**Hand-over after the visit to the branch-office reseller group**

They need a two-socket tower server for small firms without a machine room. It stands under a desk, runs day and night, and must also go into a 19-inch rack. Plan on 40,000 a year at a middle price.

**Contents**
- Two 3647-land processors of 125 W, 24 DDR4 modules and eight full-height PCIe cards at 20.32 mm pitch, with 120 W for all the cards.
- 24 SAS drives, 2.5 inch and 15 mm thick, changed from the front without tools while running. It ships with four.
- Mains 100 to 240 V through C14 inlets. It must run on with one fan or one power supply dead, and both must be replaceable while it runs.

**Place**
- Standing: at most 520 mm high, and 750 mm deep over all handles.
- It ships assembled, with no loose parts, in a carton insert 200 mm wide.
- Rack: it lies on a tray that others supply, passes the 450 mm opening between the posts, and takes 5U (222 mm) with the tray. A technician may use hand tools for the change.
- Room air reaches 35 °C. Exhaust must stay below 55 °C.

**Handling**
- At most 26 kg as shipped. Customers fill it up, so the structure must carry 35 kg.
- As shipped, it mustn't tip when someone pulls 50 N sideways at the top edge.
- Handles and catches work below 30 N and survive a 50 N tug.
- Locked, the front and side resist a 200 N pull. The side also takes the customer's own padlock, with a 5 mm shackle.
- Safety to IEC 62368-1.

The maker is an ordinary computer-hardware firm. It has final assembly and test in house, and suppliers for machining, moulding, castings, extrusions, circuit boards, sheet metal, painting, cable sets, rubber, springs and catalogue parts.

The designer's answer:

**What the brief comes to**

1. **Power.** Processors take 250 W, memory 24 × 3 = 72 W, drives 24 × 7 = 168 W, fans 4 × 18 = 72 W, the two large chips 22 W, and processor regulator losses 8 × 3.8 = 30 W. That is 614 W, or 734 W with the cards. Two 800 W supplies give the spare if ports and other conversion losses, still to be added up, stay within the remaining 66 W.

2. **Air.** 800 W at a 20 K rise needs 800 / (1.15 × 1005 × 20) = 0.035 m³/s, or 35 l/s, before the supplies' own losses.

3. **Tipping.** At 23 kg the weight is 226 N. A 50 N pull at 462.5 mm needs support at least 50 × 462.5 / 226 = 102 mm from the middle. The case's half width is only 87 mm.

**Fitting a tower into a rack opening**

4. **Body 445 × 174 mm.** The 445 mm passes the 450 mm opening with 2.5 mm a side. Lying down, the case is 175.8 mm high over the lock, which leaves 46 mm of the 5U for the tray.

5. **Board on the left wall, open side on the right.** Cards, memory, fans and baffle all come out through one side. In the rack that side faces up.

6. **Three drive cages of eight.** One cage with one backplane for all 24 would need larger tools, and one backplane fault would stop every drive. Three equal cages, each 134 × 120 mm, share one set of tools. The front ports sit between the upper two.

7. **Swinging feet.** Fixed feet wide enough for the pull won't go into the 200 mm insert. Folded, these stay within the case's width, but their pads reach only 80 mm from the middle, and the tower tips at 226 × 80 / 462.5 = 39 N. Swung out, the pads reach 137 mm and it takes 67 N. A peg in a curved slot stops each foot at both ends of its 90 degrees, and a sprung pip holds it there. Nothing makes the owner swing them out, and on folded feet the tower could fall on someone, so before release they must be made to open by themselves as it leaves the insert. Still to be worked out are a spring at each pivot that turns the foot against its friction, a pip that holds only the open foot, and an insert that keeps all four shut until the case is lifted out.

**Keeping air moving when a fan dies**

8. **Four 92 × 38 mm fans behind the drives.** Fans in the rear wall compete with two card openings of 87 mm and a 41 mm row of supplies. Those leave about 226 mm of height, enough for two. Three 120 mm fans would fit in the middle, but one failure costs a third of them instead of a quarter.

9. **Air paths past the drives.** Blanks shut the empty bays, so each cage has vents above and below them: 6 × 40 holes of 5 × 5 mm, or 60 cm². At 35 l/s that is 5.8 m/s, a velocity pressure of about 19 Pa. The fans are rated for 350 Pa, but at no flow, and the loss along the whole path is still to be summed. The rear wall has 474 more such holes, 118 cm².

10. **Baffle.** A clear cover leads air over the memory and closes onto the heat sinks, so that it can't pass above their fins.

**A side that opens quickly but not for everyone**

11. **Sliding panel.** Eight hooks reach 8 mm behind the tub's flanges. The panel slides 13.8 mm rearward and then lifts off. Pushing a flat painted sheet by hand gives no grip, so a flush lever does it. Its toe works at 12 mm and the finger at 57 mm. For an assumed drag of 60 N the finger needs 60 × 12 / 57 = 13 N.

12. **One key for front and side.** The bezel lock's cam drops behind the front wall into a bracket on the panel, and so holds both. At the rear, a steel eye passes through a tab of the panel. A 5 mm shackle stops the panel after about 2 mm, well before the hooks are free.

**Metal and plastic within 26 kg**

13. **Sheet.** Tub, walls and skin are 1 mm steel; panel, drive cages and fan dividers are 0.8 mm. Tub and skin together weigh about 7.6 kg, so 1.5 mm there would add 3.8 kg and break the mass limit.

14. **Mouldings.** Most are flame-rated PC-ABS. The panel lever is V-0 PA6-GF30 for strength. Its slider is V-0 PBT with 30% glass, because acetal, which slides more easily, isn't flame-rated. Both sit in a steel housing. The slider's higher friction has to be tested: the finger reaches 30 N at a drag of 30 × 57 / 12 = 142 N.

15. **Processor cooling.** Each sink has a copper base and 55 mm aluminium fins. Six sprung screws pull it toward a 3 mm steel backplate behind the board. The estimate is 800 N in all, still to be tested.

**Making 40,000 a year**

- Sheet parts: mostly progressive dies, with an inside bend radius equal to the thickness. Most threads are tapped in drawn collars, or come from pressed-in nuts and standoffs.
- Skin and panel: powder coated, with contact lands masked.
- Bezel, grille, feet, carriers, levers and baffle: injection moulded, with draft and even walls.
- Foot pads and nameplate: steel-rule die.
- Chip heat sinks: sawn from aluminium profile, milled across the fins and drilled.
- Handle pins: cold headed. Lock screw: die-cast zinc.
- Bought: supplies, fans, drives, processors, memory, sockets, lock, gaskets, energy pack and standard fasteners.

**Order of assembly**

1. Press the nuts and latch pin into their sheets. Weld supply cage, brace, cage guide, bay wall and end walls into the tub, then press in the standoffs.
2. Screw on the media retainer, then fit the skin and feet.
3. Load the system board outside the case. Lower it in 33 mm short of its place and push it rearward, so that the ports enter their windows.
4. Fit slot covers and retainers, baffle guides, power board, fan guides and energy pack.
5. Add baffle, fan cage, fans and supplies.
6. Slide in the drive cages; fit the front ports, cables, carriers and blanks.
7. Hook on the panel, hang the bezel, lock and test.

**Check against the brief**

The model still has feet that open only by hand, and baffle catches that take a pull of about 45 N.

| Target | Verdict |
|---|---|
| Processors, memory, cards, drives | Space and sockets met: 2, 24, 8 and 24. The fast signal lanes aren't laid out yet |
| Drives out from the front, no tools | Met for drives in carriers, once the door's key is turned. A bare drive takes four screws, so spares must come in carriers. Changing one live is to be tested |
| One supply dead | Not shown yet: 734 of 800 W leaves out ports and other conversion losses; changeover to be tested |
| One fan dead, exhaust below 55 °C | To be tested; a stopped fan lets air leak back, so the net flow of the other three must be worked out |
| Fans and supplies changed while running | Met in layout; plugs to be tested live |
| Height 520 mm, depth 750 mm | Met: 462.5 and 672 mm, over the supply handles |
| 200 mm insert, no loose parts | Met: 175.8 mm, feet folded |
| 450 mm opening, 5U | Met only with the feet unscrewed: 445 and 175.8 mm |
| 26 kg as shipped | Met: 23 kg, estimated |
| Structure carries 35 kg | To be tested; the feet's top walls, where they bear on the screw heads, are the doubt, and their creep needs a sum first |
| 50 N sideways at the top | Missed with the feet folded, as shipped: 39 N. Met with the feet swung out: 67 N, with the mass central |
| Handles and catches below 30 N, 50 N tug | Missed by the baffle's catches, which let go at about 45 N: their ramps must be flatter. Panel lever 13 N by estimate; its slider's friction, the others and the tug to be tested |
| 200 N on locked front and side | To be tested; the moulded lock wall is the doubt, and its stress round the hole is to be calculated |
| Padlock, 5 mm shackle | Met: 6 mm hole |
| IEC 62368-1 | To be tested |
| Mains 100 to 240 V, C14 | Met by the supplies' rating and inlets |
| Running day and night | Not shown; fan and supply life must be worked out from their makers' data |
| Middle price | Not costed |

**Trade-offs I accept**

- Folded feet make the case 462.5 mm across in the rack, so four screws must come out. The skin's underside then has only its rear screw.
- Each foot's spring lets the toe rise about 1 mm before the screw head takes the load.
- The side needs a driver for its lock screw, even to change a fan.

design.py (build123d, millimetres) builds the pieces and their assembly, and ends with product, the parts list, where each made piece names the folder of its shop programs. Its other words: bodies: what moves as one, the first standing still; joins: how the copies of a body hold; joints: a tree, each at 0 in the pose drawn; loops: pins that close a linkage; followers: pushed along until they touch; springs: their two ends; cables: drawn only; order: each copy with the way it comes from, and how far; show: about six seconds of the product at work; along: threaded on before the wire is fixed; limbs: a latch, tab or flap that bends as part of its piece; yearly: how many are made in a year; spec: the ratings, loads, sizes and flows of such a product. Part 1 of 3:

FILE: design.py
"""Two-socket tower server: x to the right, y from the chassis front to the rear, z up."""
from contextlib import contextmanager
from math import cos, radians, sin

from build123d import *


# Body
SIDE, LENGTH, BOTTOM, TOP = 87, 612, 17.5, 462.5
MID = (BOTTOM + TOP) / 2
T, THIN, DRAFT, SHUT_OFF = 1, 0.8, 0.5, 3  # sheet gauges, draft, and draft where a mould's halves meet
LEFT, FLOOR, ROOF = -SIDE + 2 * T, BOTTOM + 2 * T, TOP - 2 * T  # inside faces of the tub
RIM, RIM_WIDTH = 84.6, 9.5  # middle plane of the flanges round the open side
M3_CLEAR, STANDOFF_D, COLLAR = 3.4, 4.2, {T: 1.1, THIN: 1.0}
SKIN_FRONT, SKIN_REAR = [(0, TOP - 15)], [(0, BOTTOM + 15), (-75, 405)]  # screws; the feet hold its bottom
KEYHOLES = [51, 108, 154, 197, 265, 371, 411]
TONGUES = [(150, z, 1) for z in (78, 157, 245, 342, 413)] + [(159, z, -1) for z in (117, 205, 289)]
EYE_X, EYE_Y, EYE_Z, EYE_W, EYE_T = 75, 617.5, 127, 12, 1.5  # padlock eye
REAR_DIMPLES, REAR_DIMPLE = [(76, 155), (76, 270)], (2, 2, 1.5)

# Bay wall and media retainer: places are (y, z)
BAY_WALL, BAY_DEPTH, BAY_SILL, BRACE_END = 66, 138, 37, 108
MEDIA_LEVELS = (319, 363.5, 408)
BAY_RIBS = [(30, z) for z in MEDIA_LEVELS]
RIB, RAIL, DIMPLE, PIN_SEAT = (25, 5, 1), (101, 12, 3), (3, 3, 0.6), (12, 12, 0.8)  # length, width, height
PIN_SEAT_HOLE = 4.5
DIMPLES = [(27, 95), (44, 163), (101, 163), (18, 299), (30, 299), (31, 352), (42, 439), (93, 439)]
SPARE_RAIL, SPARE_D, SPARE_HOLES = (58, 99), 2.5, [(58, 55 + 8 * i) for i in range(12)]
RETAINER_FRONT, RETAINER_T, RETAINER_FINGERS, MEDIA_CATCH = 52.5, 3, (60, 105), 109
RETAINER_SCREWS = [(110, 351), (110, 396)]
RETAINER_CLIPS = [(y + side, z) for y, z in ((105, 382), (60, 343), (95, 305.5)) for side in (-3.3, 3.3)]
# Root, way up, way of the opening, size
BAY_LANCES = [((BAY_WALL + T / 2, y, z), (-1, 0, 0), (0, 0, 1), (20, 3)) for y in (29, 84) for z in (431, 448)] + [
    ((BAY_WALL + T / 2, RETAINER_FRONT - 0.7, z), (1, 0, 0), (0, -1, 0), (10, 6)) for z in MEDIA_LEVELS]

# Bezel
BEZEL_FRONT, BEZEL_BACK, BEZEL_WALL = -36, -1, 2.4
FACE_X, FACE_Z, FACET_Y, BROW_Y = 77.5, 209, -21.5, -26
GRILLE_Z, GRILLE_WALL, BEVEL, BEVEL_ANGLE = 188, 2, 1.8, 50
WING_X, WING_Y, VENT_RIBS, VENT_X, VENT_Z = 83.4, -21.8, (6, 48), 82, 161
SLOT_W, SLOT_WEB, COLUMN, ROW, ROWS = 2.9, 2, 5.34, 9.03, 39
# Lengths of each column's slots in rows, from either end toward the middle, where all are one row long
COLUMNS = ("222211112 32122 2232 12211112 31212 12232 2212112 3212 22312112 1221112 32112 1213112 22221112 31212 "
           "22232 122 3211212 121312 222211112 32122 2232 12211112 32112 12232 22121112 3212112 22312").split()
NAMEPLATE, NAMEPLATE_Z = (55, 9.5, 0.4), 42
HINGE, HINGE_LEVELS, DOOR_SWING = (-81, -9), (26.5, 432), 118  # the door's side then meets the skin
HINGE_T, EYE_R, ARM_Y, ARM_SCREWS = 1.5, 4.5, -25, [(10, 12), (25, 12)]
LOCK_Y, LOCK_Z, LOCK_D, CAM_X = -11, 299, 17, 73
LOCK_SEAT, CLIP_X = SIDE - 0.3, SIDE - BEZEL_WALL - 0.18
CAM_SILL, CAM_HOOK = LOCK_Z - 4, 15.7

# Access panel and its latch
PANEL_IN = SIDE - THIN
HOOKS, HOOK_STEM, HOOK_Z = (33, 326, 446, 570), 6, 216.7
PIVOT = (82, 93, 273)
TOE, TOE_ANGLE = 12, 35
TRAVEL = 2 * TOE * sin(radians(TOE_ANGLE))
TOE_X, TOE_Y = -TOE * cos(radians(TOE_ANGLE)), TRAVEL / 2
LATCH_FRONT, LATCH_HALF, LATCH_PIN, LOCK_SCREW, BUTTON_STROKE = -68, 12.2, -23, -35.5, 2.5  # from the pivot
LATCH_RIVETS, FLUSH_HEAD = [(y, PIVOT[2] + z) for y in (30, 101) for z in (-16.8, 16.8)], 3.2
PIN_PLACE = PIVOT[1] + LATCH_PIN, PIVOT[2]
LEVER_HALF, LEVER_BORE = LATCH_HALF - 0.4, 3.7
LATCH_FLOOR, LIP = -13.5, (24, 3)
LATCH_LIPS = [((-8.7, -16, s * (LATCH_HALF + T / 2)), (0, 0, -s)) for s in (-1, 1)]
BRACKET_RIVETS = [(y, z) for y in (33, 41.5) for z in (299, 311.5)]

# Feet: place of the pivot, way that the toe points, way that it folds
FEET = [(57, 47, 0, 1), (-57, 47, 180, -1), (57, 575, 0, -1), (-57, 575, 180, 1)]
FOOT_R, FOOT_STEP, FOOT_TIP, FOOT_WALL, SOLE = 30, 33, 90, 2.5, 1.5
PEG_R, STOP_D = 20, 6.5

# Drive cages, for 2.5 inch drives (SFF-8201)
CAGE_X, CAGE_Y, CAGE_LEVELS = -1.4, -20, (98, 226, 370)
CAGE_W, CAGE_H, CAGE_DEPTH, EAR = 67, 60, 132, (73.5, 35)  # half width, half height
BAY_PITCH, DECK, BACKPLANE_Y, CAGE_GUIDE_Y = 16.5, 37.8, 118, 90
BAYS = [(i - 3.5) * BAY_PITCH for i in range(8)]
GUIDES, GUIDE = [(x + BAY_PITCH / 2, 62) for x in BAYS[:-1]], (84, 3)
BACKPLANE_SCREWS, BACKPLANE_POWER, BACKPLANE_DATA = [(x, 46) for x in (-49.5, 49.5)], (-56, 30), (0, 25.5)
DRIVE, DRIVE_Y, DRIVE_SCREW_X = (15, 100.45, 69.85), 13, -4.5
DRIVE_SCREWS = [DRIVE_Y + DRIVE[1] - y for y in (14, 90.6)]
CARRIER_HALF, HANDLE_PIVOT, HANDLE_SWING, DRIVES = 7.65, (-1, -31), 90, 4
WIRE, COIL_R, COIL_X, COIL_PITCH, COILS, LEGS = 0.6, 3.8, -5.5, 0.65, 4.5, (10, 13, 3)  # handle's spring
HANDLE_PIN = [(0, 1.2), (2, 1.2), (2.3, 0.9), (2.3, 0), (1.275, 0), (1.275, -11.9), (1.1, -12.2), (0, -12.2)]
SCREW_SEAT = DRIVE[2] / 2 + 1.5
PORTS_Z, PORT_EARS, PORT_POSTS, FRONT_USB = 298, (-64, 56), [(-48, -8), (40, -8)], (-28, -8)
POWER_KEY, POWER_LAMP = 12, 26

# Fans, 92 x 38
FAN_X, FAN_Y, FAN_PITCH, FAN_HOLES = -13, 198, 96.8, 82.5
FANS = [MID + (i - 1.5) * FAN_PITCH for i in range(4)]
DIVIDERS = [MID + (i - 2) * FAN_PITCH for i in range(5)]
FAN_FLOOR, FAN_GAP, FAN_TOP, FAN_PLUG = -62, 22, 66, -10  # depths
CAGE_LEVER_X, CAGE_LEVER_W, CAGE_LEVER_SWING, CAGE_PEG = 71, 14, 104, 14
GUIDE_SCREWS, WALL_POST, SUNK_HEAD = (-40, 25), 6, 5.2

# System board: places are (y, z)
BOARD_X, BOARD_T, BACKPLATE_T = LEFT - T + 8, 2.4, 3
BOARD_TOP = BOARD_X + BOARD_T
BOARD = [(174, 30), (608, 30), (608, 398), (418, 398), (418, 450), (174, 450)]
CPU_Z = 215
CPUS = [(308, CPU_Z), (461, CPU_Z)]
SOCKET_H, CPU_H, BASE_H, FIN_H, FIN, FIN_PITCH = 4.5, 4.1, 3.9, 55, 0.3, 2
SINK, SINK_SCREWS, SPRING_H = (107, 83), [(x, y) for x in (-46.5, 0, 46.5) for y in (-34, 34)], 12
PHASES, PHASE_PITCH, REGULATOR, REGULATOR_SINK, REGULATOR_FINS = 4, 17, (15, 15, 4.3), (12, 16.5), 6  # LTM4637
CORE_REGULATORS = [(y - 65.5 * way, z) for (y, z), way in zip(CPUS, (1, -1))]
PHASE_PLACES = [(y, z + (i - (PHASES - 1) / 2) * PHASE_PITCH) for y, z in CORE_REGULATORS for i in range(PHASES)]
FINS_MAIN, FINS_SIDE, SIDE_FIN_L = 26, 8, 29
DIMMS = [(y, CPU_Z + s * (48 + 9.7 * i), i % 2) for y in (297, 474) for s in (-1, 1) for i in range(6)]
CARD_PITCH, CARD_END, CARD_GROUPS, BRACKET_OFFSET, LEDGE_X = 20.32, 565, (67, 353), 7, 36
CARDS = [(z + (i - 1.5) * CARD_PITCH, 56 if i % 2 else 89) for z in CARD_GROUPS for i in range(4)]
THUMB_Y, PEG_D, PEG_H = 619, 4, 0.6
RETAINER_PEGS = [(THUMB_Y - LENGTH, i * CARD_PITCH) for i in (-2, -1, 1, 2)]
RETAINER_PADS, RETAINER_PAD = [(15, -39), (15, 39)], (3.5, 5, 0.8, 0.7)
CHIP_SINKS = {"Controller": ((272, 380), (-24, 50, -32, 24), (16, 17)), "Chipset": ((322, 73), (-28, 37, -39, 23), (21, 16))}
CHIP_H, FILM, SINK_BASE, SINK_H, SINK_FIN, SINK_PIN_HOLE = 2.5, 0.4, 3, 10, 1, 3.2
# The axis of each chip sink's profile, its fins, and what is milled from it: name, pockets, their floor and the cutter
SINK_PROFILES = {
    "Controller": ("y", 30, [("low fins", [(23, 54, -36, 28), (-28, 27, -36, -23)], 7, 6),
                             ("pin pads", [(*x, *y) for x in ((-28, -7.2), (8, 23)) for y in ((-24, -11), (11, 28))], SINK_BASE, 6),
                             ("cross cut", [(-27, 53, -1.25, 1.25)], SINK_BASE, 2.5)]),
    "Chipset": ("x", 29, [("channels", [(x - 3.25, x + 3.25, -43, 27) for x in (-8.6, 8.6)], SINK_BASE, 6),
                          ("pin pads", [(*x, *y) for x in ((-32, -6), (6, 28.5)) for y in ((-22.2, -9), (10.5, 27))], SINK_BASE, 6),
                          ("cross cuts", [(x - 1, x + 1, -42, 26) for x in (-22.6, -17.2, 0, 17.2, 22.6, 32.5)], 6, 2)])}
GUIDE_Z, GUIDE_TOP, BARBS = 101, -28, (330, 520)
GUIDE_FEET = {1: [(345, 1), (410, 1), (588, -1)], -1: [(340, -1), (445, -1), (588, 1)]}
FOOT_SCREWS = [(y, CPU_Z + s * GUIDE_Z + 6.5 * way) for s, feet in GUIDE_FEET.items() for y, way in feet]
BOARD_SCREWS = [(182, 58), (182, 240), (182, 422), (236, 61), (270, 423), (390, 425), (398, 37), (563, 240), (592, 37), (592, 388)]
BOARD_THUMB, THUMB_HEAD = (384, CPU_Z), (5.5, 0, 8)
BOARD_POSTS = BOARD_SCREWS + [BOARD_THUMB] + FOOT_SCREWS
# Rear ports: level, then depth, width and height
USB2, USB3, JACK, VIDEO = (135.5, (23, 13.4, 15.5)), (289, (18, 16, 15.5)), (227.5, (18, 17, 13)), (258.5, (27, 31, 13))
STACKS = [(z, (18, 17, 26)) for z in (158.5, 183.5)]
DRIVE_POWER, DRIVE_DATA, PORT_PLUG, PACK_PLUG, CELL = (110, 215, 345), (162, 262, 368), 315, (390, 411), (426, 362)
VENT, VENT_PITCH, VENTS = 5, 6.3, [((12, 217), 18, 23), ((68, 78), 3, 10), ((68, 359), 3, 10)]

# Supplies, 68 x 40 x 225 overall
SUPPLIES, SUPPLY_Z, SUPPLY = (-38, 34), 433, (68, 187, 40)
INLET, INLET_PLACE = (27, 20, 19), (18, 0, -6)
SUPPLY_GUIDES, SUPPLY_GUIDE = [(-72.8, 455, 1), (-72.8, 530, 1), (-3.2, 455, -1), (-0.8, 530, 1)], (40, 6)
SUPPLY_STOPS, SUPPLY_STOP = [(x, LENGTH - SUPPLY[1] - 0.9) for x in SUPPLIES], (20, 5)
POWER_Y, POWER_Z, POWER_T, POWER_SCREWS = 398, ROOF + T - 16, 1.6, (-52, -2, 62)
PACK_Y, PACK_X, PACK, PACK_SCREWS = 314, 40, (38, 121, 18), [(-26, -45), (-26, 45)]
PACK_SEAM = 306

CUT, KEEP = Mode.SUBTRACT, Mode.INTERSECT
XP, XN, YP, YN, ZP, ZN = (1, 0, 0), (-1, 0, 0), (0, 1, 0), (0, -1, 0), (0, 0, 1), (0, 0, -1)
ACROSS = {"x": (Plane.YZ, 1), "y": (Plane.XZ, -1), "z": (Plane.XY, 1)}


# ---- Features ----

@contextmanager
def layer(axis, start, end, mode=Mode.ADD, taper=0, nose=0):
    """A sketch across an axis, in (y, z), (x, z) or (x, y), extruded from start to end, where `nose` rounds its edges."""
    plane, sign = ACROSS[axis] if isinstance(axis, str) else (axis, 1)
    with BuildSketch(mode=Mode.PRIVATE) as sketch:
        yield
    solids, up = [], Vector(0, 0, abs(end - start))
    for face in sketch.faces():
        solid = Solid.extrude_taper(face, up, taper) if taper else Solid.extrude(face, up)
        if nose:
            solid = solid.fillet(nose, solid.edges().group_by(Axis.Z)[-1])
        solids.append(solid if sign * (end - start) > 0 else solid.mirror(Plane.XY))
    add([plane.offset(sign * start) * solid for solid in solids], mode=mode)


def rect(u0, u1, v0, v1, r=0, mode=Mode.ADD):
    with Locations(((u0 + u1) / 2, (v0 + v1) / 2)):
        size = abs(u1 - u0), abs(v1 - v0)
        RectangleRounded(*size, r, mode=mode) if r else Rectangle(*size, mode=mode)


def dots(places, d, mode=Mode.ADD):
    with Locations(*places):
        Circle(d / 2, mode=mode)


def outline(*points, mode=Mode.ADD):
    """A polygon, taken anticlockwise."""
    points = [tuple(p)[:2] for p in points]
    area = sum(a[0] * b[1] - a[1] * b[0] for a, b in zip(points, points[1:] + points[:1]))
    Polygon(*(points if area > 0 else points[::-1]), align=None, mode=mode)


def box(x0, x1, y0, y1, z0, z1, mode=Mode.ADD):
    with layer("z", z0, z1, mode):
        rect(x0, x1, y0, y1)


def pins(axis, start, end, places, d, mode=Mode.ADD, taper=0):
    with layer(axis, start, end, mode, taper):
        dots(places, d)


def fold(axis, start, end, line, t=T):
    """Sheet along a middle line with square corners, bent at an inside radius of t."""
    with layer(axis, start, end):
        middle = Wire.make_polygon(line, close=False)
        middle = middle.fillet_2d(1.5 * t, [v for v in middle.vertices() if min((Vector(v) - Vector(p)).length for p in (line[0], line[-1])) > t / 4])
        for edge in middle.edges():
            if edge.geom_type == GeomType.LINE:
                add(Plane(edge @ 0.5, edge % 0.5, ZP) * Face.make_rect(edge.length, t))
            else:
                c = edge.arc_center
                inner, outer = (Edge.make_three_point_arc(*[c + (edge @ k - c) * f for k in (0, 0.5, 1)]) for f in (2 / 3, 4 / 3))
                add(Face(Wire([inner, outer, Edge.make_line(inner @ 0, outer @ 0), Edge.make_line(inner @ 1, outer @ 1)])))


def collars(axis, face, way, places, t=T):
    """Extruded M3 holes that stand on one face of a sheet."""
    pins(axis, face, face + way * COLLAR[t], places, 3 + t)
    pins(axis, face - way * t, face + way * COLLAR[t], places, 3, CUT)


def lance(at, rises, opens, size, t=T):
    """A tab turned up square about a root in the sheet's middle plane."""
    with layer(Plane(at, opens, rises), -t / 2, t / 2, CUT):
        rect(0, size[1], -size[0] / 2, size[0] / 2)
    with layer(Plane(at, opens, rises), -t / 2, size[1]):
        rect(-t / 2, t / 2, -size[0] / 2, size[0] / 2)


def emboss(axis, face, places, length, width, h, r=0, angle=0):
    """A rib, a dimple, or a pad with corners of r; the sizes are those of its top."""
    for level, mode in ((face, Mode.ADD), (face - T, CUT)):
        with layer(axis, level, level + h, mode, 45), Locations(*places):
            if r:
                RectangleRounded(length + 2 * h, width + 2 * h, r + h)
            elif length > width:
                SlotOverall(length + 2 * h, width + 2 * h, rotation=angle)
            else:
                Circle(width / 2 + h)


def polar(centre, r, angle):
    return centre[0] + r * cos(radians(angle)), centre[1] + r * sin(radians(angle))


def turned(*profile):
    """A revolve about z of (radius, z) corners."""
    with BuildSketch(Plane.XZ, mode=Mode.PRIVATE) as sketch:
        outline(*profile)
    revolve(sketch.sketch, Axis.Z)


# ---- Chassis: all its pieces share the product's datum ----

def foot_holes(d):
    # Pivot, curved stop slot and two detent holes for each foot
    with layer("z", BOTTOM, FLOOR, CUT):
        for x, y, toe, way in FEET:
            dots([(x, y)], d)
            SlotArc(Edge.make_three_point_arc(*[polar((x, y), PEG_R, toe + 180 + way * a) for a in (0, 45, 90)]), STOP_D + 0.6)
            dots([polar((x, y), PEG_R, toe + way * a) for a in (0, 90)], 3.2)


WALL_POSTS = [((x, FAN_Y, z), way) for z, way in ((FLOOR - T, ZP), (ROOF + T, ZN)) for x in GUIDE_SCREWS] + [
    ((PACK_X + x, PACK_Y + y, ROOF + T), ZN) for x, y in PACK_SCREWS]
POWER_POSTS = [(x, POWER_Y - 8) for x in POWER_SCREWS]


def make_tub():
    left, low, high = LEFT - T / 2, FLOOR - T / 2, ROOF + T / 2
    with BuildPart() as tub:
        fold("y", T, LENGTH - T, [(RIM, low + RIM_WIDTH), (RIM, low), (left, low), (left, high), (RIM, high), (RIM, high - RIM_WIDTH)])
        with layer("x", RIM - T, RIM + T, CUT):
            for y in HOOKS:
                for s in (-1, 1):
                    rect(y - 0.3, y + HOOK_STEM + TRAVEL + 0.3, MID + s * (HOOK_Z - 1.7), MID + s * (HOOK_Z + 0.8))
            dots([(PACK_SEAM + 1, ROOF - 21)], 30)  # finger notch and sight slot at the energy pack
            rect(264, 288, ROOF - 7.3, ROOF - 4.8)
        with layer("x", LEFT - T, LEFT, CUT):
            dots(BOARD_POSTS, STANDOFF_D)
            for y, z, way in TONGUES:  # cable tongues
                rect(y - 10.5, y + 10.5, z - 13, z + 13, 3)
                rect(y - 15 * way, y + 3.5 * way, z - 6.5, z + 6.5, 3, CUT)
        for (x, y, z), way in WALL_POSTS:
            pins("z", z, z + way[2] * T, [(x, y)], STANDOFF_D, CUT)
        pins("z", ROOF, ROOF + T, POWER_POSTS, STANDOFF_D, CUT)
        foot_holes(5.4)
    return tub.part


def make_skin():
    # Painted cover over top, left side and bottom
    edge, left, low, high = SIDE - 6.3, -SIDE + T / 2, BOTTOM + T / 2, TOP - T / 2
    with BuildPart() as skin:
        fold("y", T, LENGTH - T, [(edge, low), (left, low), (left, high), (edge, high)])
        front, rear, (x, z) = -T / 2, LENGTH + T / 2, SKIN_REAR[1]
        fold("x", -12, 12, [(rear - 5, low), (rear, low), (rear, BOTTOM + 19)])
        fold("x", -12, 12, [(front, TOP - 19), (front, high), (5, high)])
        fold("z", z - 5, z + 5, [(left, rear - 5), (left, rear), (x + 4.5, rear)])
        pins("y", -T, 0, SKIN_FRONT, M3_CLEAR, CUT)
        pins("y", LENGTH, LENGTH + T, SKIN_REAR, M3_CLEAR, CUT)
        foot_holes(9)
    return skin.part


def end_wall(y, depth, rim):
    """A wall with flanges for spot welding on three sides, and a rim under the panel."""
    left, low, high = LEFT + T / 2, FLOOR + T / 2, ROOF - T / 2
    fold("z", low + RIM_WIDTH, high - RIM_WIDTH, [(left, y + depth), (left, y), (RIM, y), (RIM, y + rim)])
    fold("x", left + 1.5 * T, RIM - 1.5 * T, [(y + depth, low), (y, low), (y, high), (y + depth, high)])


CAGE_SCREWS = [(CAGE_X + EAR[0], z + s * EAR[1]) for z in CAGE_LEVELS for s in (-1, 1)]
PORT_SCREWS = [(x, PORTS_Z) for x in PORT_EARS]


def make_front_wall():
    with BuildPart() as wall:
        end_wall(T / 2, 14.5, 14.5)
        with layer("y", 0, T, CUT):
            for z in CAGE_LEVELS:
                rect(CAGE_X - CAGE_W - 0.2, CAGE_X + CAGE_W + 0.2, z - CAGE_H - 0.2, z + CAGE_H + 0.2)
            rect(-56, 48, PORTS_Z - 8, PORTS_Z + 7, 2)
            rect(CAM_X - 1, CAM_X + 3, CAM_SILL, LOCK_Z + 19)
        collars("y", T, 1, CAGE_SCREWS + PORT_SCREWS + SKIN_FRONT)
        with layer("x", RIM - T / 2, RIM + T / 2, CUT):
            outline((8, 284), (16, 276), (16, 312), (8, 304))
            for z in KEYHOLES:
                dots([(7.5, z)], 6)
                rect(6, 9, z - 15, z, 1)
    return wall.part

def make_rear_wall():
    # Vents and openings
    y = LENGTH - T / 2
    with BuildPart() as wall:
        end_wall(y, -13.5, -10.5)
        with layer("y", LENGTH - T, LENGTH, CUT):
            for z, _ in CARDS:
                rect(-66, LEDGE_X - 6, z + BRACKET_OFFSET - 6, z + BRACKET_OFFSET + 6, 1)
            for z in CARD_GROUPS:
                rect(LEDGE_X - 1.5 * T, LEDGE_X + 20.5, z + BRACKET_OFFSET - 43.5, z + BRACKET_OFFSET + 43.5)
            for x in SUPPLIES:
                rect(x - SUPPLY[0] / 2 - 0.3, x + SUPPLY[0] / 2 + 0.3, SUPPLY_Z - SUPPLY[2] / 2 - 0.3, SUPPLY_Z + SUPPLY[2] / 2 + 0.3)
            for z, (_, w, h) in (USB2, USB3, JACK, VIDEO, *STACKS):
                rect(BOARD_TOP - 0.2, BOARD_TOP + h + 0.2, z - w / 2 - 0.2, z + w / 2 + 0.2)
            rect(EYE_X - 1.6 * EYE_T, EYE_X + 0.6 * EYE_T, EYE_Z - EYE_W / 2 - 0.2, EYE_Z + EYE_W / 2 + 0.2)
        emboss("y", LENGTH, REAR_DIMPLES, *REAR_DIMPLE)
        for z in CARD_GROUPS:  # ledges for the card brackets
            z += BRACKET_OFFSET
            fold("z", z - 42, z + 42, [(LEDGE_X - 3, y), (LEDGE_X, y), (LEDGE_X, LENGTH + 19)])
            collars("x", LEDGE_X - T / 2, -1, [(THUMB_Y, z)])
        collars("y", LENGTH - T, -1, SKIN_REAR)
        with layer("y", y + T, y - T, CUT):
            for middle, columns, rows in VENTS:
                with Locations(middle), GridLocations(VENT_PITCH, VENT_PITCH, columns, rows):
                    Rectangle(VENT, VENT)
    return wall.part

def make_padlock_eye():
    # Passes through the rear wall and a tab of the panel; a padlock in it keeps the panel from sliding
    y = LENGTH - T - EYE_T / 2
    with BuildPart() as eye:
        fold("z", EYE_Z - EYE_W / 2, EYE_Z + EYE_W / 2, [(EYE_X - 15, y), (EYE_X, y), (EYE_X, EYE_Y)], EYE_T)
        with layer("x", EYE_X - EYE_T / 2, EYE_X + EYE_T / 2):
            rect(EYE_Y - 4.5, EYE_Y + 6, EYE_Z - EYE_W / 2, EYE_Z + EYE_W / 2, 5)
        pins("x", EYE_X - EYE_T, EYE_X + EYE_T, [(EYE_Y + 0.3, EYE_Z)], 6, CUT)
    return eye.part


def make_bay_wall():
    # Shuts the drive bays toward the panel; the lowest cage stands on its sill
    x, face, low, high = BAY_WALL + T / 2, BAY_WALL + T, FLOOR + T / 2, ROOF - T / 2
    with BuildPart() as wall:
        fold("y", 16, BRACE_END, [(x - 30, low), (x - 18, low), (x - 18, BAY_SILL), (x, BAY_SILL), (x, high), (x + 14, high)])
        with layer("x", BAY_WALL, face):  # its rear corners follow the brace
            outline((4, BAY_SILL + 4), (120, BAY_SILL + 4), (BAY_DEPTH, 55), (BAY_DEPTH, 425), (BRACE_END, 449), (16, 449), (16, ROOF - 2 * T), (4, ROOF - 2 * T))
        with layer("x", BAY_WALL, face, CUT):
            rect(102, 118.5, 231, 256, 8)
            rect(110, 118.5, 231, 256, 1)
            rect(91.5, 94.5, 260, 280, 1)
            dots([(93, 281)], 7)
            dots([(31, 397), *[(y + side, 167) for y in (30, 85) for side in (-2.7, 2.7)]], 3.4)
            dots([(50, 338)], 3)
            for y in RETAINER_FINGERS:  # tongues under the retainer's fingers
                rect(y - 6.8, y + 6.8, 426.5, 439, 2.5)
                rect(y - 5.3, y + 5.3, 420, 437.5, 1.5, CUT)
            for z in MEDIA_LEVELS:
                rect(MEDIA_CATCH - 7, MEDIA_CATCH + 1, z - 3, z + 3, 1)
        for root, rises, opens, size in BAY_LANCES:
            lance(root, rises, opens, size)
        for places, size in ((BAY_RIBS, RIB), (DIMPLES, DIMPLE), ([PIN_PLACE], PIN_SEAT)):
            emboss("x", face, places, *size)
        emboss("x", face, [SPARE_RAIL], *RAIL, angle=90)
        pins("x", BAY_WALL, face + RAIL[2], SPARE_HOLES, SPARE_D, CUT)
        pins("x", BAY_WALL, face + PIN_SEAT[2], [PIN_PLACE], PIN_SEAT_HOLE, CUT)
        pins("x", x - 19, x - 17, [(y, 30) for y in (23, 53, 83)], 3.4, CUT)
        collars("x", face, 1, RETAINER_SCREWS)
    return wall.part


def make_cage_guide():
    # Carries the rear ends of the drive cages, opposite the bay wall
    x, y = LEFT + T / 2, CAGE_GUIDE_Y
    with BuildPart() as guide:
        fold("z", FLOOR + 2, ROOF - 2, [(x, y + 13), (x, y), (x + 28, y)])
        with layer("y", y - T, y + T, CUT):
            for z in CAGE_LEVELS:
                rect(CAGE_X - CAGE_W - 0.4, 0, z - CAGE_H - 0.4, z + CAGE_H + 0.4)
    return guide.part


def make_brace():
    x, y = RIM - T, BAY_DEPTH - T / 2
    half = [(136, 52), (BRACE_END, 30), (BRACE_END, FLOOR + 2), (94, FLOOR + 2), (94, 34), (121, 57)]
    with BuildPart() as brace:
        fold("z", 52, 2 * MID - 52, [(x, y - 4), (x, y), (x - 14, y)])
        with layer("x", x - T / 2, x + T / 2):
            outline(*half, (121, 215), (128, 225), (128, 291), (121, 301), *[(u, 2 * MID - v) for u, v in half[::-1]])
    return brace.part


SUPPLY_FLOOR = SUPPLY_Z - SUPPLY[2] / 2 - T / 2


def make_supply_cage():
    left, right, high = LEFT + T / 2, SUPPLIES[1] + SUPPLY[0] / 2 + 0.8, ROOF - T / 2
    with BuildPart() as cage:
        fold("y", LENGTH - SUPPLY[1], LENGTH - 15, [(left, 399), (left, SUPPLY_FLOOR), (right, SUPPLY_FLOOR), (right, high), (right + 13, high)])
        box(-60, 56, SUPPLY_STOPS[0][1] - 5, LENGTH - SUPPLY[1], SUPPLY_FLOOR - T / 2, SUPPLY_FLOOR + T / 2)
        for x, y in SUPPLY_STOPS:
            lance((x, y, SUPPLY_FLOOR), ZP, YP, SUPPLY_STOP)
        for x, y, way in SUPPLY_GUIDES:
            lance((x, y, SUPPLY_FLOOR), ZP, (way, 0, 0), SUPPLY_GUIDE)
    return cage.part


def make_media_retainer():
    # Each sprung tongue has a grip, and a barb that passes the bay wall and catches in the top cage or a 5.25 inch device
    t, front = RETAINER_T, RETAINER_FRONT
    with BuildPart() as plate:
        with layer("x", 0, t):
            outline((front, 298), (113, 298), (113, 310), (121, 310), (121, 417), (114, 426), (front, 426))
            fillet(vertices().group_by(Axis.Y)[0].sort_by(Axis.X)[-1], 7)
            fillet(vertices().group_by(Axis.X)[0], 2)
            for y in RETAINER_FINGERS:
                outline((y - 4.5, 426), (y - 2, 429), (y - 1, 435), (y + 1, 435), (y + 2, 429), (y + 4.5, 426))
            dots(RETAINER_SCREWS, M3_CLEAR, CUT)
        with layer("x", t, t + 2, taper=1):  # guards round the tongues' tips
            for z in MEDIA_LEVELS:
                rect(113.5, 121, z - 8.5, z + 8.5)
        with layer("x", t + 2, 0, CUT, DRAFT):
            for z in MEDIA_LEVELS:
                rect(70, 118, z - 6.3, z + 6.3, 6)
                rect(62, 76, z - 7, z + 7, mode=CUT)
                rect(62, 113, z - 4.2, z + 4.2, 4, CUT)
            rect(57.5, 71.5, 374, 391.5, 1)
            rect(61, 68, 370, 389, 1, CUT)
        for z in MEDIA_LEVELS:
            with layer("z", z - 0.9, z + 0.9):
                outline((t, 68), (t + 3, 97), (t, 97))
            with layer("z", z - 2, z + 2):  # barb
                outline((0, MEDIA_CATCH - 6), (-2.1, MEDIA_CATCH - 2.5), (-2.1, MEDIA_CATCH), (0, MEDIA_CATCH))
        with layer("x", t, t + 6, taper=1):  # grips, the thumb ledge over the tab, and the clips
            for z in MEDIA_LEVELS:
                rect(96, 113, z - 4.2, z + 4.2, 4)
            rect(57.5, 71.5, 391.5, 398, 1)
            for y, z in RETAINER_CLIPS:
                rect(y - 2.2, y + 2.2, z - 4.6, z - 2.5)
        with layer("x", t + 6, t, CUT, 1):
            for z in MEDIA_LEVELS:
                rect(97.6, 111.4, z - 2.6, z + 2.6, 2.4)
            rect(59.3, 69.7, 393.3, 399)
        for y, z in RETAINER_CLIPS:
            with layer("y", y - 1.1, y + 1.1):
                outline((t + 3.5, z - 3), (t + 3.5, z - 1.6), (t + 4.2, z - 1.6), (t + 5.8, z - 3))
        with layer("y", 61.5, 67.5):
            outline((t, 381), (t + 1.5, 383.5), (t + 1.5, 385), (t, 386.5))
        pins("x", 0, 1.3, RETAINER_SCREWS, 4.6, CUT)
    return plate.part - clip_windows()


def clip_windows():
    with BuildPart() as windows, layer("x", 0, RETAINER_T + 3.5, taper=SHUT_OFF):
        for y, z in RETAINER_CLIPS:
            rect(y - 1.5, y + 1.5, z - 2.9, z + 3)
    return windows.part


def make_slot_cover():
    """PCIe bracket, 120 x 18.42."""
    with BuildPart() as cover:
        fold("z", -9.21, 9.21, [(THIN - 120, -THIN / 2), (THIN / 2, -THIN / 2), (THIN / 2, 11.4)], THIN)
        with layer("y", -THIN, 0, CUT):
            for s in (-1, 1):
                outline((-120, 5.1 * s), (-112, 5.1 * s), (-108, 9.3 * s), (-120, 9.3 * s))
        pins("x", 0, THIN, [(THUMB_Y - LENGTH + T, s * CARD_PITCH / 2) for s in (-1, 1)], 4.4, CUT)
    return cover.part


def make_slot_retainer():
    with BuildPart() as retainer:
        fold("z", -47, 47, [(23, T / 2), (T / 2, T / 2), (T / 2, 12)])
        with layer("x", 0, T):
            rect(4, 21, -47, 47, 5)
        emboss("x", T, RETAINER_PADS, *RETAINER_PAD)
        pins("x", 0, T, [(THUMB_Y - LENGTH, 0)], M3_CLEAR, CUT)
        pins("x", 0, -PEG_H, RETAINER_PEGS, PEG_D)  # half-sheared pegs in the covers' notches
        pins("x", T, T - PEG_H, RETAINER_PEGS, PEG_D, CUT)
    return retainer.part


# ---- Bezel, about the middle of the chassis front ----

def bezel_shape(inset=0):
    with BuildPart() as shape:
        for axis, face, side, knee, mode in (("z", FACE_X, SIDE, FACET_Y, Mode.ADD), (Plane.ZY, FACE_Z, TOP - MID, BROW_Y, KEEP)):
            lean = (BEZEL_BACK - knee) * sin(radians(DRAFT))
            with layer(axis, -MID, MID, mode):
                half = [(face, BEZEL_FRONT), (side - lean, knee), (side + lean, 2 * BEZEL_BACK - knee)]
                outline(*half, *[(-u, v) for u, v in half[::-1]])
                if inset:
                    offset(amount=-inset, kind=Kind.INTERSECTION)
                else:
                    fillet(vertices().group_by(Axis.Y)[0], 2)
                if inset == BEZEL_WALL:
                    fillet(vertices().filter_by(lambda v: abs(v.Y - knee) < 2), BEZEL_WALL / 2)
        if inset == BEZEL_WALL:
            fillet(edges().group_by(Axis.Y)[0], BEZEL_WALL / 2)
        box(-MID, MID, BEZEL_BACK, MID, -MID, MID, CUT)
    return shape.part


def make_hinge_room():
    # What the bezel's left wall gives up to swing and lift off
    with BuildPart() as room:
        with layer("y", BEZEL_BACK, -2.7, taper=SHUT_OFF):
            rect(-SIDE - 1, HINGE[0] + 0.1, -MID, MID)
        with layer("y", BEZEL_BACK, HINGE[1] - 7.5, taper=SHUT_OFF):
            for z in HINGE_LEVELS:
                rect(-SIDE - 1.5, HINGE[0], z - MID - 6, z - MID + 12.8)
    return room.part


def lock_hole(play=0):
    Circle(6 + play)
    Rectangle(14, 10.6 + 2 * play, mode=KEEP)


def grille_slots():
    """Centre of every slot, and its length in rows."""
    for i, column in enumerate(COLUMNS):
        ends, rows = [int(n) for n in column], ROWS - i % 2
        z = -rows * ROW / 2
        for n in ends + [1] * (rows - 2 * sum(ends)) + ends[::-1]:
            yield (i - len(COLUMNS) // 2) * COLUMN, z + n * ROW / 2, n
            z += n * ROW


def make_bezel():
    outer, inner, under_groove = (bezel_shape(d) for d in (0, BEZEL_WALL, 0.6))
    along = Vector(SIDE - FACE_X, FACET_Y - BEZEL_FRONT).normalized()
    bosses = [(HINGE[0] + x, z + level - MID) for level in HINGE_LEVELS for x, z in ARM_SCREWS]
    with BuildPart() as groove:
        with layer("y", BEZEL_FRONT, BROW_Y):
            for x, z, mode in ((FACE_X - 1, FACE_Z + 2.5, Mode.ADD), (FACE_X - 1.7, FACE_Z + 3.5, CUT)):
                outline((-x, z), (x, z), (x + 6, z + 13), (-x - 6, z + 13), mode=mode)
        add(under_groove, mode=CUT)
    with BuildPart() as rib:  # lies under the lowest cage, so that the shut door can't be lifted off its lock
        with layer("y", BEZEL_FRONT, CAGE_Y + 5, taper=DRAFT):
            rect(54, 55.6, -MID, CAGE_LEVELS[0] - CAGE_H - 0.8 - MID)
        add(inner, mode=KEEP)
    hinge_room = make_hinge_room()
    with BuildPart() as bezel:
        add(outer)
        add([inner, groove.part, hinge_room], mode=CUT)
        add(rib.part)
        with layer("y", BEZEL_FRONT, BEZEL_FRONT + BEVEL, CUT, BEVEL_ANGLE):
            Rectangle(2 * FACE_X + 2, 2 * GRILLE_Z)
        for s in (-1, 1):  # the bevelled window runs round both corners
            facet = Plane((s * FACE_X, BEZEL_FRONT), (s * along.X, along.Y), (s * along.Y, -along.X))
            with layer(facet, 0, -BEVEL, CUT, BEVEL_ANGLE):
                outline((-3, -GRILLE_Z), (1.5, -GRILLE_Z), (15, -163), (15, 163), (1.5, GRILLE_Z), (-3, GRILLE_Z))
        with layer("y", BEZEL_FRONT, FACET_Y, CUT, DRAFT):
            half = [(FACE_X - 0.8, 2.3 - GRILLE_Z), (WING_X - 0.5, -162), (WING_X - 0.5, 162), (FACE_X - 0.8, GRILLE_Z - 2.3)]
            outline(*half, *[(-x, -z) for x, z in half])
        with layer("y", BEZEL_FRONT, BEZEL_FRONT + NAMEPLATE[2], CUT), Locations((0, NAMEPLATE_Z - MID)):
            RectangleRounded(NAMEPLATE[0] + 0.8, NAMEPLATE[1] + 0.8, 1.4)
        pins("y", BEZEL_FRONT + BEZEL_WALL, ARM_Y, bosses, 6.4, taper=1)
        pins("y", ARM_Y, BEZEL_FRONT + BEZEL_WALL, bosses, 2.35, CUT, DRAFT)
        with layer("x", SIDE - 5, SIDE, CUT), Locations((LOCK_Y, LOCK_Z - MID)):
            lock_hole(0.1)
        pins("x", LOCK_SEAT, SIDE, [(LOCK_Y, LOCK_Z - MID)], LOCK_D + 0.4, CUT)
    return bezel.part


def grille_bounds():
    with BuildPart() as bounds, layer("y", BEZEL_FRONT + BEZEL_WALL, WING_Y, taper=SHUT_OFF):
        Rectangle(2 * WING_X + 1, 2 * GRILLE_Z)
    return bounds.part


def wing_vents():
    with BuildPart() as vents, layer("y", BEZEL_FRONT, WING_Y, taper=DRAFT):
        for s in (-1, 1):
            half = [(s * FACE_X, VENT_Z), (s * (FACE_X + 2.4), VENT_Z), (s * VENT_X, VENT_Z - 7)]
            outline(*half, *[(x, -z) for x, z in half[::-1]])
        fillet(vertices().filter_by(lambda v: abs(v.Y) < VENT_Z - 1), 12)
        fillet(vertices().filter_by(lambda v: abs(v.Y) > VENT_Z - 1), 1.2)
    return vents.part


def grille_slot(rows):
    with BuildPart() as slot, layer("y", BEZEL_FRONT, FACET_Y):
        SlotOverall(rows * ROW - SLOT_WEB, SLOT_W, rotation=90)
    return slot.solid()


def make_grille():
    """Lies behind the bezel's window; each wing has a long ribbed vent with a blind behind it."""
    face, back, bounds, vents = bezel_shape(BEZEL_WALL), bezel_shape(BEZEL_WALL + GRILLE_WALL), grille_bounds(), wing_vents()
    slots = {n: grille_slot(n) for n in (1, 2, 3)}
    with BuildPart() as grille:
        add(face)
        add(bounds, mode=KEEP)
        add(back, mode=CUT)
        with layer("y", BEZEL_FRONT + BEZEL_WALL + GRILLE_WALL, -8, taper=DRAFT), GridLocations(2 * FACE_X - 1.6, 0, 2, 1):
            Rectangle(1.9, 326)
        with layer("x", CAM_X, FACE_X + 1, CUT), Locations((LOCK_Y, LOCK_Z - MID)):  # the lock's barrel passes the blind, and its cam turns behind it
            Circle(6.4)
            outline((0, -6.4), (10, -7), (10, 7), (0, 6.4))
        add(vents, mode=CUT)
        with layer("y", WING_Y, WING_Y - 2), GridLocations(2 * FACE_X + 4.4, VENT_RIBS[1], 2, VENT_RIBS[0]):
            Rectangle(5.2, 8)
        add([Pos(x, 0, z) * slots[n] for x, z, n in grille_slots()], mode=CUT)
    return grille.part


def make_nameplate():
    with BuildPart() as plate, layer("z", 0, NAMEPLATE[2]):
        RectangleRounded(*NAMEPLATE[:2], 1)
    return plate.part


def make_hinge_leaf():
    # About the hinge's axis
    t = HINGE_T
    y = -HINGE[1] - t / 2
    with BuildPart() as leaf:
        fold("x", -3, 25, [(5, t / 2), (y, t / 2), (y, 11)], t)
        with layer("z", 0, t):
            outline((-3, 0), (1.5, -4), (25, 3), (25, 5), (-3, 5))
            Circle(EYE_R)
            Circle(1.75, mode=CUT)
    return leaf.part


def make_hinge_arm():
    # About the hinge's axis
    t = HINGE_T
    y = ARM_Y - HINGE[1] + t / 2
    with BuildPart() as arm:
        fold("x", 5, 30, [(y + 4, 1.5 * t), (y, 1.5 * t), (y, 17)], t)
        with layer("z", t, 2 * t):
            outline((-3, -3), (5, y + 4), (30, y + 4), (30, y + 6), (1.5, 4))
            Circle(EYE_R)
            Circle(1.6, mode=CUT)
        pins("y", y - t, y + t, ARM_SCREWS, 3.2, CUT)
    return arm.part


def make_lock_cam():
    # Its finger hooks behind the front wall, into the panel's lock bracket
    with BuildPart() as cam, layer("x", 0, 2):
        Circle(6)
        outline((0, -3), (CAM_HOOK, -3), (CAM_HOOK, -8), (CAM_HOOK + 4, -8), (CAM_HOOK + 4, 0), (CAM_HOOK + 1, 3), (0, 3))
        Rectangle(5.1, 5.1, mode=CUT)
    return cam.part


# ---- Access panel, on the product's datum, and its latch, about the lever's pivot ----

def make_panel():
    x, low, high = SIDE - THIN / 2, BOTTOM + THIN / 2, TOP - THIN / 2
    _, y, z = PIVOT
    with BuildPart() as panel:
        fold("y", -0.4, LENGTH, [(SIDE - 6, low), (x, low), (x, high), (SIDE - 6, high)], THIN)
        tab = LENGTH + 1.5 * THIN  # goes over the padlock eye
        fold("z", EYE_Z - 11, EYE_Z + 11, [(x, LENGTH - 4), (x, tab), (EYE_X - 5.5, tab)], THIN)
        box(EYE_X - 1.6, EYE_X + 1.6, tab - T, tab + T, EYE_Z - EYE_W / 2 - 1, EYE_Z + EYE_W / 2 + 1, CUT)
        pins("x", SIDE, SIDE - (FLUSH_HEAD - 2.1) / 2, LATCH_RIVETS, FLUSH_HEAD, CUT, 45)
        with layer("x", PANEL_IN, SIDE, CUT):
            rect(y + LATCH_FRONT, y - 20, z - LATCH_HALF, z + LATCH_HALF, 6)
            rect(y - 40, y + 5, z - LATCH_HALF, z + LATCH_HALF, 0.5)
            dots(LATCH_RIVETS, 2.1)
            dots(BRACKET_RIVETS, 2.6)
    return panel.part


def make_hook_rail(way):
    # The upper (1) or lower (-1) rail inside the panel
    x, z, under = PANEL_IN - T / 2, MID + way * HOOK_Z, RIM - T / 2 - 0.25
    with BuildPart() as rail:
        box(x - T / 2, x + T / 2, HOOKS[0] - 8, HOOKS[-1] + 14, z - way * 15, z - way * 1.5 * T)
        for y in HOOKS:
            fold("y", y, y + HOOK_STEM, [(x, z - way * 4), (x, z), (under, z)])
            with layer("z", z - T / 2, z + T / 2):
                outline((under, y + HOOK_STEM), (under - 4.5, y + HOOK_STEM), (under - 4.5, y - 8), (under - 1, y - 8), (under, y - 5))
    return rail.part


def make_lock_bracket():
    # The lock's cam drops into its window, so that the panel can't slide
    x, z, y = PANEL_IN - T / 2, CAM_SILL - T / 2, LOCK_Y + CAM_HOOK
    with BuildPart() as bracket:
        fold("y", 24, 46, [(x, 316), (x, z), (x - 4, z)])
        with layer("z", z - T / 2, z + T / 2):
            outline((CAM_X - 4, T + 0.4), (82.5, T + 0.4), (82.5, 46), (80, 46), (CAM_X - 4, 18))
            rect(CAM_X - 1, CAM_X + 3, y - 0.4, y + 6.5, mode=CUT)
        pins("x", x - T, x + T, BRACKET_RIVETS, 2.6, CUT)
    return bracket.part

def make_latch_housing():
    x, floor, z = PANEL_IN - PIVOT[0] - T / 2, LATCH_FLOOR, LATCH_HALF + T / 2
    with BuildPart() as housing:
        for s in (-1, 1):
            fold("y", LATCH_FRONT, 14, [(x, s * 21), (x, s * z), (floor, s * z), (floor, 0)])
        for root, rises in LATCH_LIPS:
            lance(root, rises, XP, LIP)
        fold("z", 1.5 * T - z, z - 1.5 * T, [(floor, LATCH_FRONT + 3), (floor, LATCH_FRONT - 1.5 * T), (0.5, LATCH_FRONT - 1.5 * T)])
        with layer("x", floor - T, floor + T, CUT):
            rect(LATCH_PIN - TRAVEL - 3.5, LATCH_PIN + 3.5, -3.5, 3.5, 3)
            rect(-10, 10, -7.5, 7.5, 1)
        pins("x", x - T, x + T, [(v - PIVOT[1], w - PIVOT[2]) for v, w in LATCH_RIVETS], 2.1, CUT)
        pins("z", -z - T, z + T, [(0, 0)], 3, CUT)
    return housing.part


def make_latch_slider():
    # Sits on the chassis pin; the lever's toe works in its slot
    with BuildPart() as slider:
        with layer("x", -12.9, -9.35, taper=DRAFT):
            rect(LATCH_PIN - 6, TOE_Y + 6.5, -11, 11, 1)
        with layer("x", -9.35, -12.9, CUT, DRAFT):
            dots([(LATCH_PIN, 0)], 4.3)
            rect(TOE_Y - 2.65, TOE_Y + 2.65, -7.5, 7.5)
    return slider.part

def make_latch_lever():
    half, toe = LEVER_HALF, Vector(TOE_X, TOE_Y)
    across = Vector(TOE_Y, -TOE_X) * 1.6 / TOE
    with BuildPart() as lever:
        with layer("z", -7, 7):
            dots([toe], 5)
            outline(toe - across, -across, (0, 4.7), (-3.9, 4.7), toe + across)
        with layer("x", 0, -TOE - 3, KEEP, DRAFT):
            rect(-5, TOE, -7, 7)
        with layer("z", -half, half):
            Circle(4.7)
            rect(-3, 5, -54, -3)
        with layer("x", 5, -TOE - 3, KEEP, DRAFT):
            rect(-54, TOE, -half, half)
        with layer("x", -3, 3.2, CUT, DRAFT, 0.5):
            for y0, y1 in ((-58, -14), (-12.4, -5.5)):
                rect(y0, y1, 1.8 - half, half - 1.8, 1.2)
        with layer("x", 3.2, -1, taper=DRAFT):  # channel for the spring
            for z in (-2.8, 2.8):
                rect(-21, -13, z - 0.65, z + 0.65)
        with layer("x", 0.9, LATCH_FLOOR + 0.7, taper=DRAFT):  # bridge: carries the button and stops on the housing's floor
            rect(-57.5, -55, 1 - half, half - 1)
        box(-0.9, 0.9, -58, -54.5, -2.9, 2.9, CUT)
        for s in (-1, 1):
            box(-2, 0.9, -57.5, -53, s * (half - 1.7), s * (half - 0.1))
            pins("z", s * half, 0, [(0, 0)], LEVER_BORE, CUT, DRAFT)
        pins("x", 3, 5, [(LOCK_SCREW, 0)], 5.2, CUT)
        pins("x", 4.2, 5, [(LOCK_SCREW, 0)], 6.9, CUT)
    return lever.part


def make_latch_button():
    with BuildPart() as button:
        with layer("x", 1, 3.1):
            rect(-64, -28, -9.7, 9.7, 2)
            dots([(LOCK_SCREW - 0.1, 0)], 5.2, CUT)
            rect(LOCK_SCREW - 2.5 - BUTTON_STROKE, LOCK_SCREW, -1.65, 1.65, mode=CUT)
        with layer("x", 3.1, 6, taper=8):  # thumb bar
            rect(-64, -59.5, -9.7, 9.7, 2)
        with layer("z", -4.5, 4.5):  # nose under the panel's edge
            outline((4, -62), (4, LATCH_FRONT - 1.7), (3.4, LATCH_FRONT - 1.7), (1, LATCH_FRONT + 0.3), (1, -62))
        box(-0.6, 1, -29.5, -28, -2.5, 2.5)
        box(0.4, 2.2, -28, -17.5, -0.9, 0.9)  # guides the spring
    return button.part


def make_lock_screw():
    # Its flats let the button pass after a quarter turn
    with BuildPart() as screw:
        turned((0, 0.8), (3.3, 0.8), (3.3, 0), (2.5, 0), (2.5, -3.3), (1.5, -3.3), (1.5, -3.35), (1.15, -3.35), (1.15, -4),
               (1.5, -4), (1.5, -5), (0, -5))
        for s in (-1, 1):
            box(1.5 * s, 3 * s, -3, 3, -4, -1, CUT)
        with layer("z", 0.8, -0.7, CUT):
            RegularPolygon(1.25, 6, major_radius=False)  # hexalobular socket
    return screw.part


# ---- Feet, about the pivot on the floor ----

def foot_shape(inset=0):
    r, tip, top = FOOT_R - inset, FOOT_TIP - inset, BOTTOM - inset
    with BuildPart() as shape:
        with layer("z", SOLE, top, taper=8):
            Circle(r)
            outline((0, -r), (FOOT_STEP - 3, -r), (tip, 7 - r), (tip, r - 7), (FOOT_STEP - 3, r), (0, r))
            fillet(vertices().group_by(Axis.X)[-1], 6 - inset)
        with layer("y", -FOOT_R, FOOT_R, CUT):
            outline((FOOT_STEP - inset, BOTTOM), (FOOT_STEP - inset, top - 1), (FOOT_TIP, top - 4), (FOOT_TIP, BOTTOM))
        slope = faces().filter_by(lambda f: 0.9 < f.normal_at().Z < 0.999)[0]
        chamfer(slope.edges().sort_by(Axis.X)[1:], 2.2 - inset / 2)
    return shape.part


def foot_hollow():
    # The room between the ribs
    shape = foot_shape(FOOT_WALL)
    with BuildPart() as hollow:
        add(shape)
        fillet(edges().group_by(Axis.Z)[-1].filter_by(lambda e: e.center().X < FOOT_STEP - 2 * FOOT_WALL), FOOT_WALL / 2)
        for x in (30, 47, 64, 78):
            with layer("z", BOTTOM, SOLE, CUT, DRAFT):
                rect(x - 0.85, x + 0.85, -FOOT_R, FOOT_R)
        with layer("z", BOTTOM, SOLE, CUT, DRAFT):
            for y in (-8, 8):
                rect(30, FOOT_TIP, y - 0.85, y + 0.85)
    return hollow.part


def make_foot():
    shape, hollow = foot_shape(), foot_hollow()
    with BuildPart() as foot:
        add(shape)
        add(hollow, mode=CUT)
        with layer("z", BOTTOM - FOOT_WALL, BOTTOM, CUT):  # pivot and detent tongue
            rect(PEG_R - 4.5, PEG_R + 4.5, -14, 4.5)
            rect(PEG_R - 3, PEG_R + 3, -14, 3, mode=CUT)
            Circle(4.1)
        pins("z", BOTTOM, BOTTOM + 0.6, [(PEG_R, 0)], 3, taper=45)
        pins("z", BOTTOM, FLOOR - 0.2, [(-PEG_R, 0)], STOP_D)
    return foot.part


def make_foot_pad():
    with BuildPart() as pad, layer("z", 0, SOLE):
        rect(22, 80, -23, 23, 2)
    return pad.part



def make_cage_shell():
    x, z = CAGE_W - THIN / 2, CAGE_H - THIN / 2
    with BuildPart() as shell:
        fold("y", 0, CAGE_DEPTH, [(x - THIN, -z), (-x, -z), (-x, z), (x - THIN, z)], THIN)
    return shell.part


def make_cage_side():
    x, z, y = CAGE_W - THIN / 2, CAGE_H - 1.5 * THIN, -CAGE_Y - THIN / 2
    with BuildPart() as side:
        fold("y", 0, CAGE_DEPTH, [(x - 11, -z), (x, -z), (x, z), (x - 11, z)], THIN)
        for s in (-1, 1):  # ears
            box(x - T, x + T, y - 1.5 * THIN, y + 12.5, s * EAR[1] - 6.5, s * EAR[1] + 6.5, CUT)
            fold("z", s * EAR[1] - 5, s * EAR[1] + 5, [(x, y - 4), (x, y), (x + 11, y)], THIN)
            pins("y", y - T, y + T, [(EAR[0], s * EAR[1])], M3_CLEAR, CUT)
        pins("x", x - T, x + T, [(9, -50)], 4, CUT)
        with layer("x", x - T, x + T, CUT), Locations(*[(MEDIA_CATCH - CAGE_Y, z - CAGE_LEVELS[-1]) for z in MEDIA_LEVELS]):
            rect(-5, 0.05, -2.5, 2.5, 0.4)  # for the media retainer's barbs
    return side.part


def make_deck():
    # Guides the carriers above and below; its front is a vent
    x, z, y = CAGE_W - 1.5 * THIN, DECK + THIN / 2, BACKPLANE_Y - THIN / 2
    edge = x - 1.5 * THIN
    with BuildPart() as deck:
        fold("x", -edge, edge, [(THIN / 2, CAGE_H - 2 * THIN - 0.2), (THIN / 2, z), (y - 1.5 * THIN, z)], THIN)
        fold("y", 40, 105, [(-x, z + 11), (-x, z), (x, z), (x, z + 11)], THIN)
        for u, v in BACKPLANE_SCREWS:
            fold("x", u - 6, u + 6, [(y - 4, z), (y, z), (y, v + 5)], THIN)
        collars("y", BACKPLANE_Y - THIN, -1, BACKPLANE_SCREWS, THIN)
        with layer("z", DECK, DECK + THIN, CUT):
            for u in BAYS:
                rect(u - 5, u + 5, 4.3, 8.8)
        for u, v in GUIDES:
            lance((u, v, z), ZN, XP, GUIDE, THIN)
        with layer("y", 0, THIN, CUT), Locations((0, DECK + 11.5)), GridLocations(6.3, 7, 20, 2):
            Rectangle(5, 5)
    return deck.part


BACKPLANE_HOLES = [(s * x, s * z) for s in (-1, 1) for x, z in BACKPLANE_SCREWS]


def make_backplane():
    with BuildPart() as board, layer("z", 0, 2):
        RectangleRounded(130, 101, 2)
        for s in (-1, 1):
            rect(-40, 40, s * 31, s * 55, 2, CUT)
        with Locations(*[(x + 3.8, 0) for x in BAYS[:-1]]):
            RectangleRounded(6.5, 34, 2, mode=CUT)
        dots(BACKPLANE_HOLES, 3.2, CUT)
    return board.part


def make_carrier():
    # Frame round a drive, with the handle's pivot, its catch, and a stop for each
    x, (py, pz), rail, high = CARRIER_HALF, HANDLE_PIVOT, DRIVE[2] / 2 + 0.03, DECK - 0.15
    stop = pz + 7.7
    with BuildPart() as carrier:
        for y0, y1, z0, z1, top in ((-7.5, 108, rail, high, x), (10.9, 108, -high, -rail, x), (10.9, DRIVE_Y - 0.2, -high, high, 0),
                                    (10.9, DRIVE_Y - 0.2, 23, high, x), (10.9, DRIVE_Y - 0.2, -high, stop + 2.5, x),
                                    (py + COIL_R + WIRE / 2, 12, stop, stop + 2.5, x), (-4.2, -2.2, 14, 21, x), (-7.5, -5.5, 29.7, high, x),
                                    (-4.2, 12, -high, 21, 1.6 - x)):
            with layer("x", -x, top, taper=DRAFT):
                rect(y0, y1, z0, z1)
        pins("x", -x, -2, [HANDLE_PIVOT], 6.4, taper=DRAFT)
        with layer("x", -x, x, taper=DRAFT):  # catch
            outline((12, 26.2), (-7, 26.2), (-7, 22.9), (-7.8, 22.9), (-10.5, 26.2), (-10.5, 27.8), (12, 27.8))
        pins("x", -x, 0, [HANDLE_PIVOT], 2.5, CUT)
        pins("z", -high, high, [(DRIVE_SCREW_X, y) for y in DRIVE_SCREWS], 3.2, CUT)
        with layer("x", -x, DRIVE_SCREW_X + 2.7, CUT, DRAFT):
            for y in DRIVE_SCREWS:
                for s in (-1, 1):
                    rect(y - 2.8, y + 2.8, s * (SCREW_SEAT - 0.03), s * DECK)
    return carrier.part


def make_handle():
    # About its pivot; the toe hooks into the deck
    with BuildPart() as handle:
        with layer("x", -1.8, 4.6, taper=DRAFT):
            outline((-1, -3.3), (5.5, -6), (5.5, -8.6), (7.6, -8.6), (7.6, -4), (3.2, 0), (3.2, 5), (-3.55, 44), (-3.55, 55), (-6, 55),
                    (-6, 0), (-3, -3.3))
        with layer("x", 4.6, -1.8, CUT, DRAFT):
            front = -COIL_R - WIRE / 2
            outline((front, 5), (1.2, 5), (-2.9, 29), (front, 29))
        pins("x", -1.8, 4.6, [(0, 0)], 2.8, CUT)
    return handle.part


COIL_END = COIL_X + COILS * COIL_PITCH
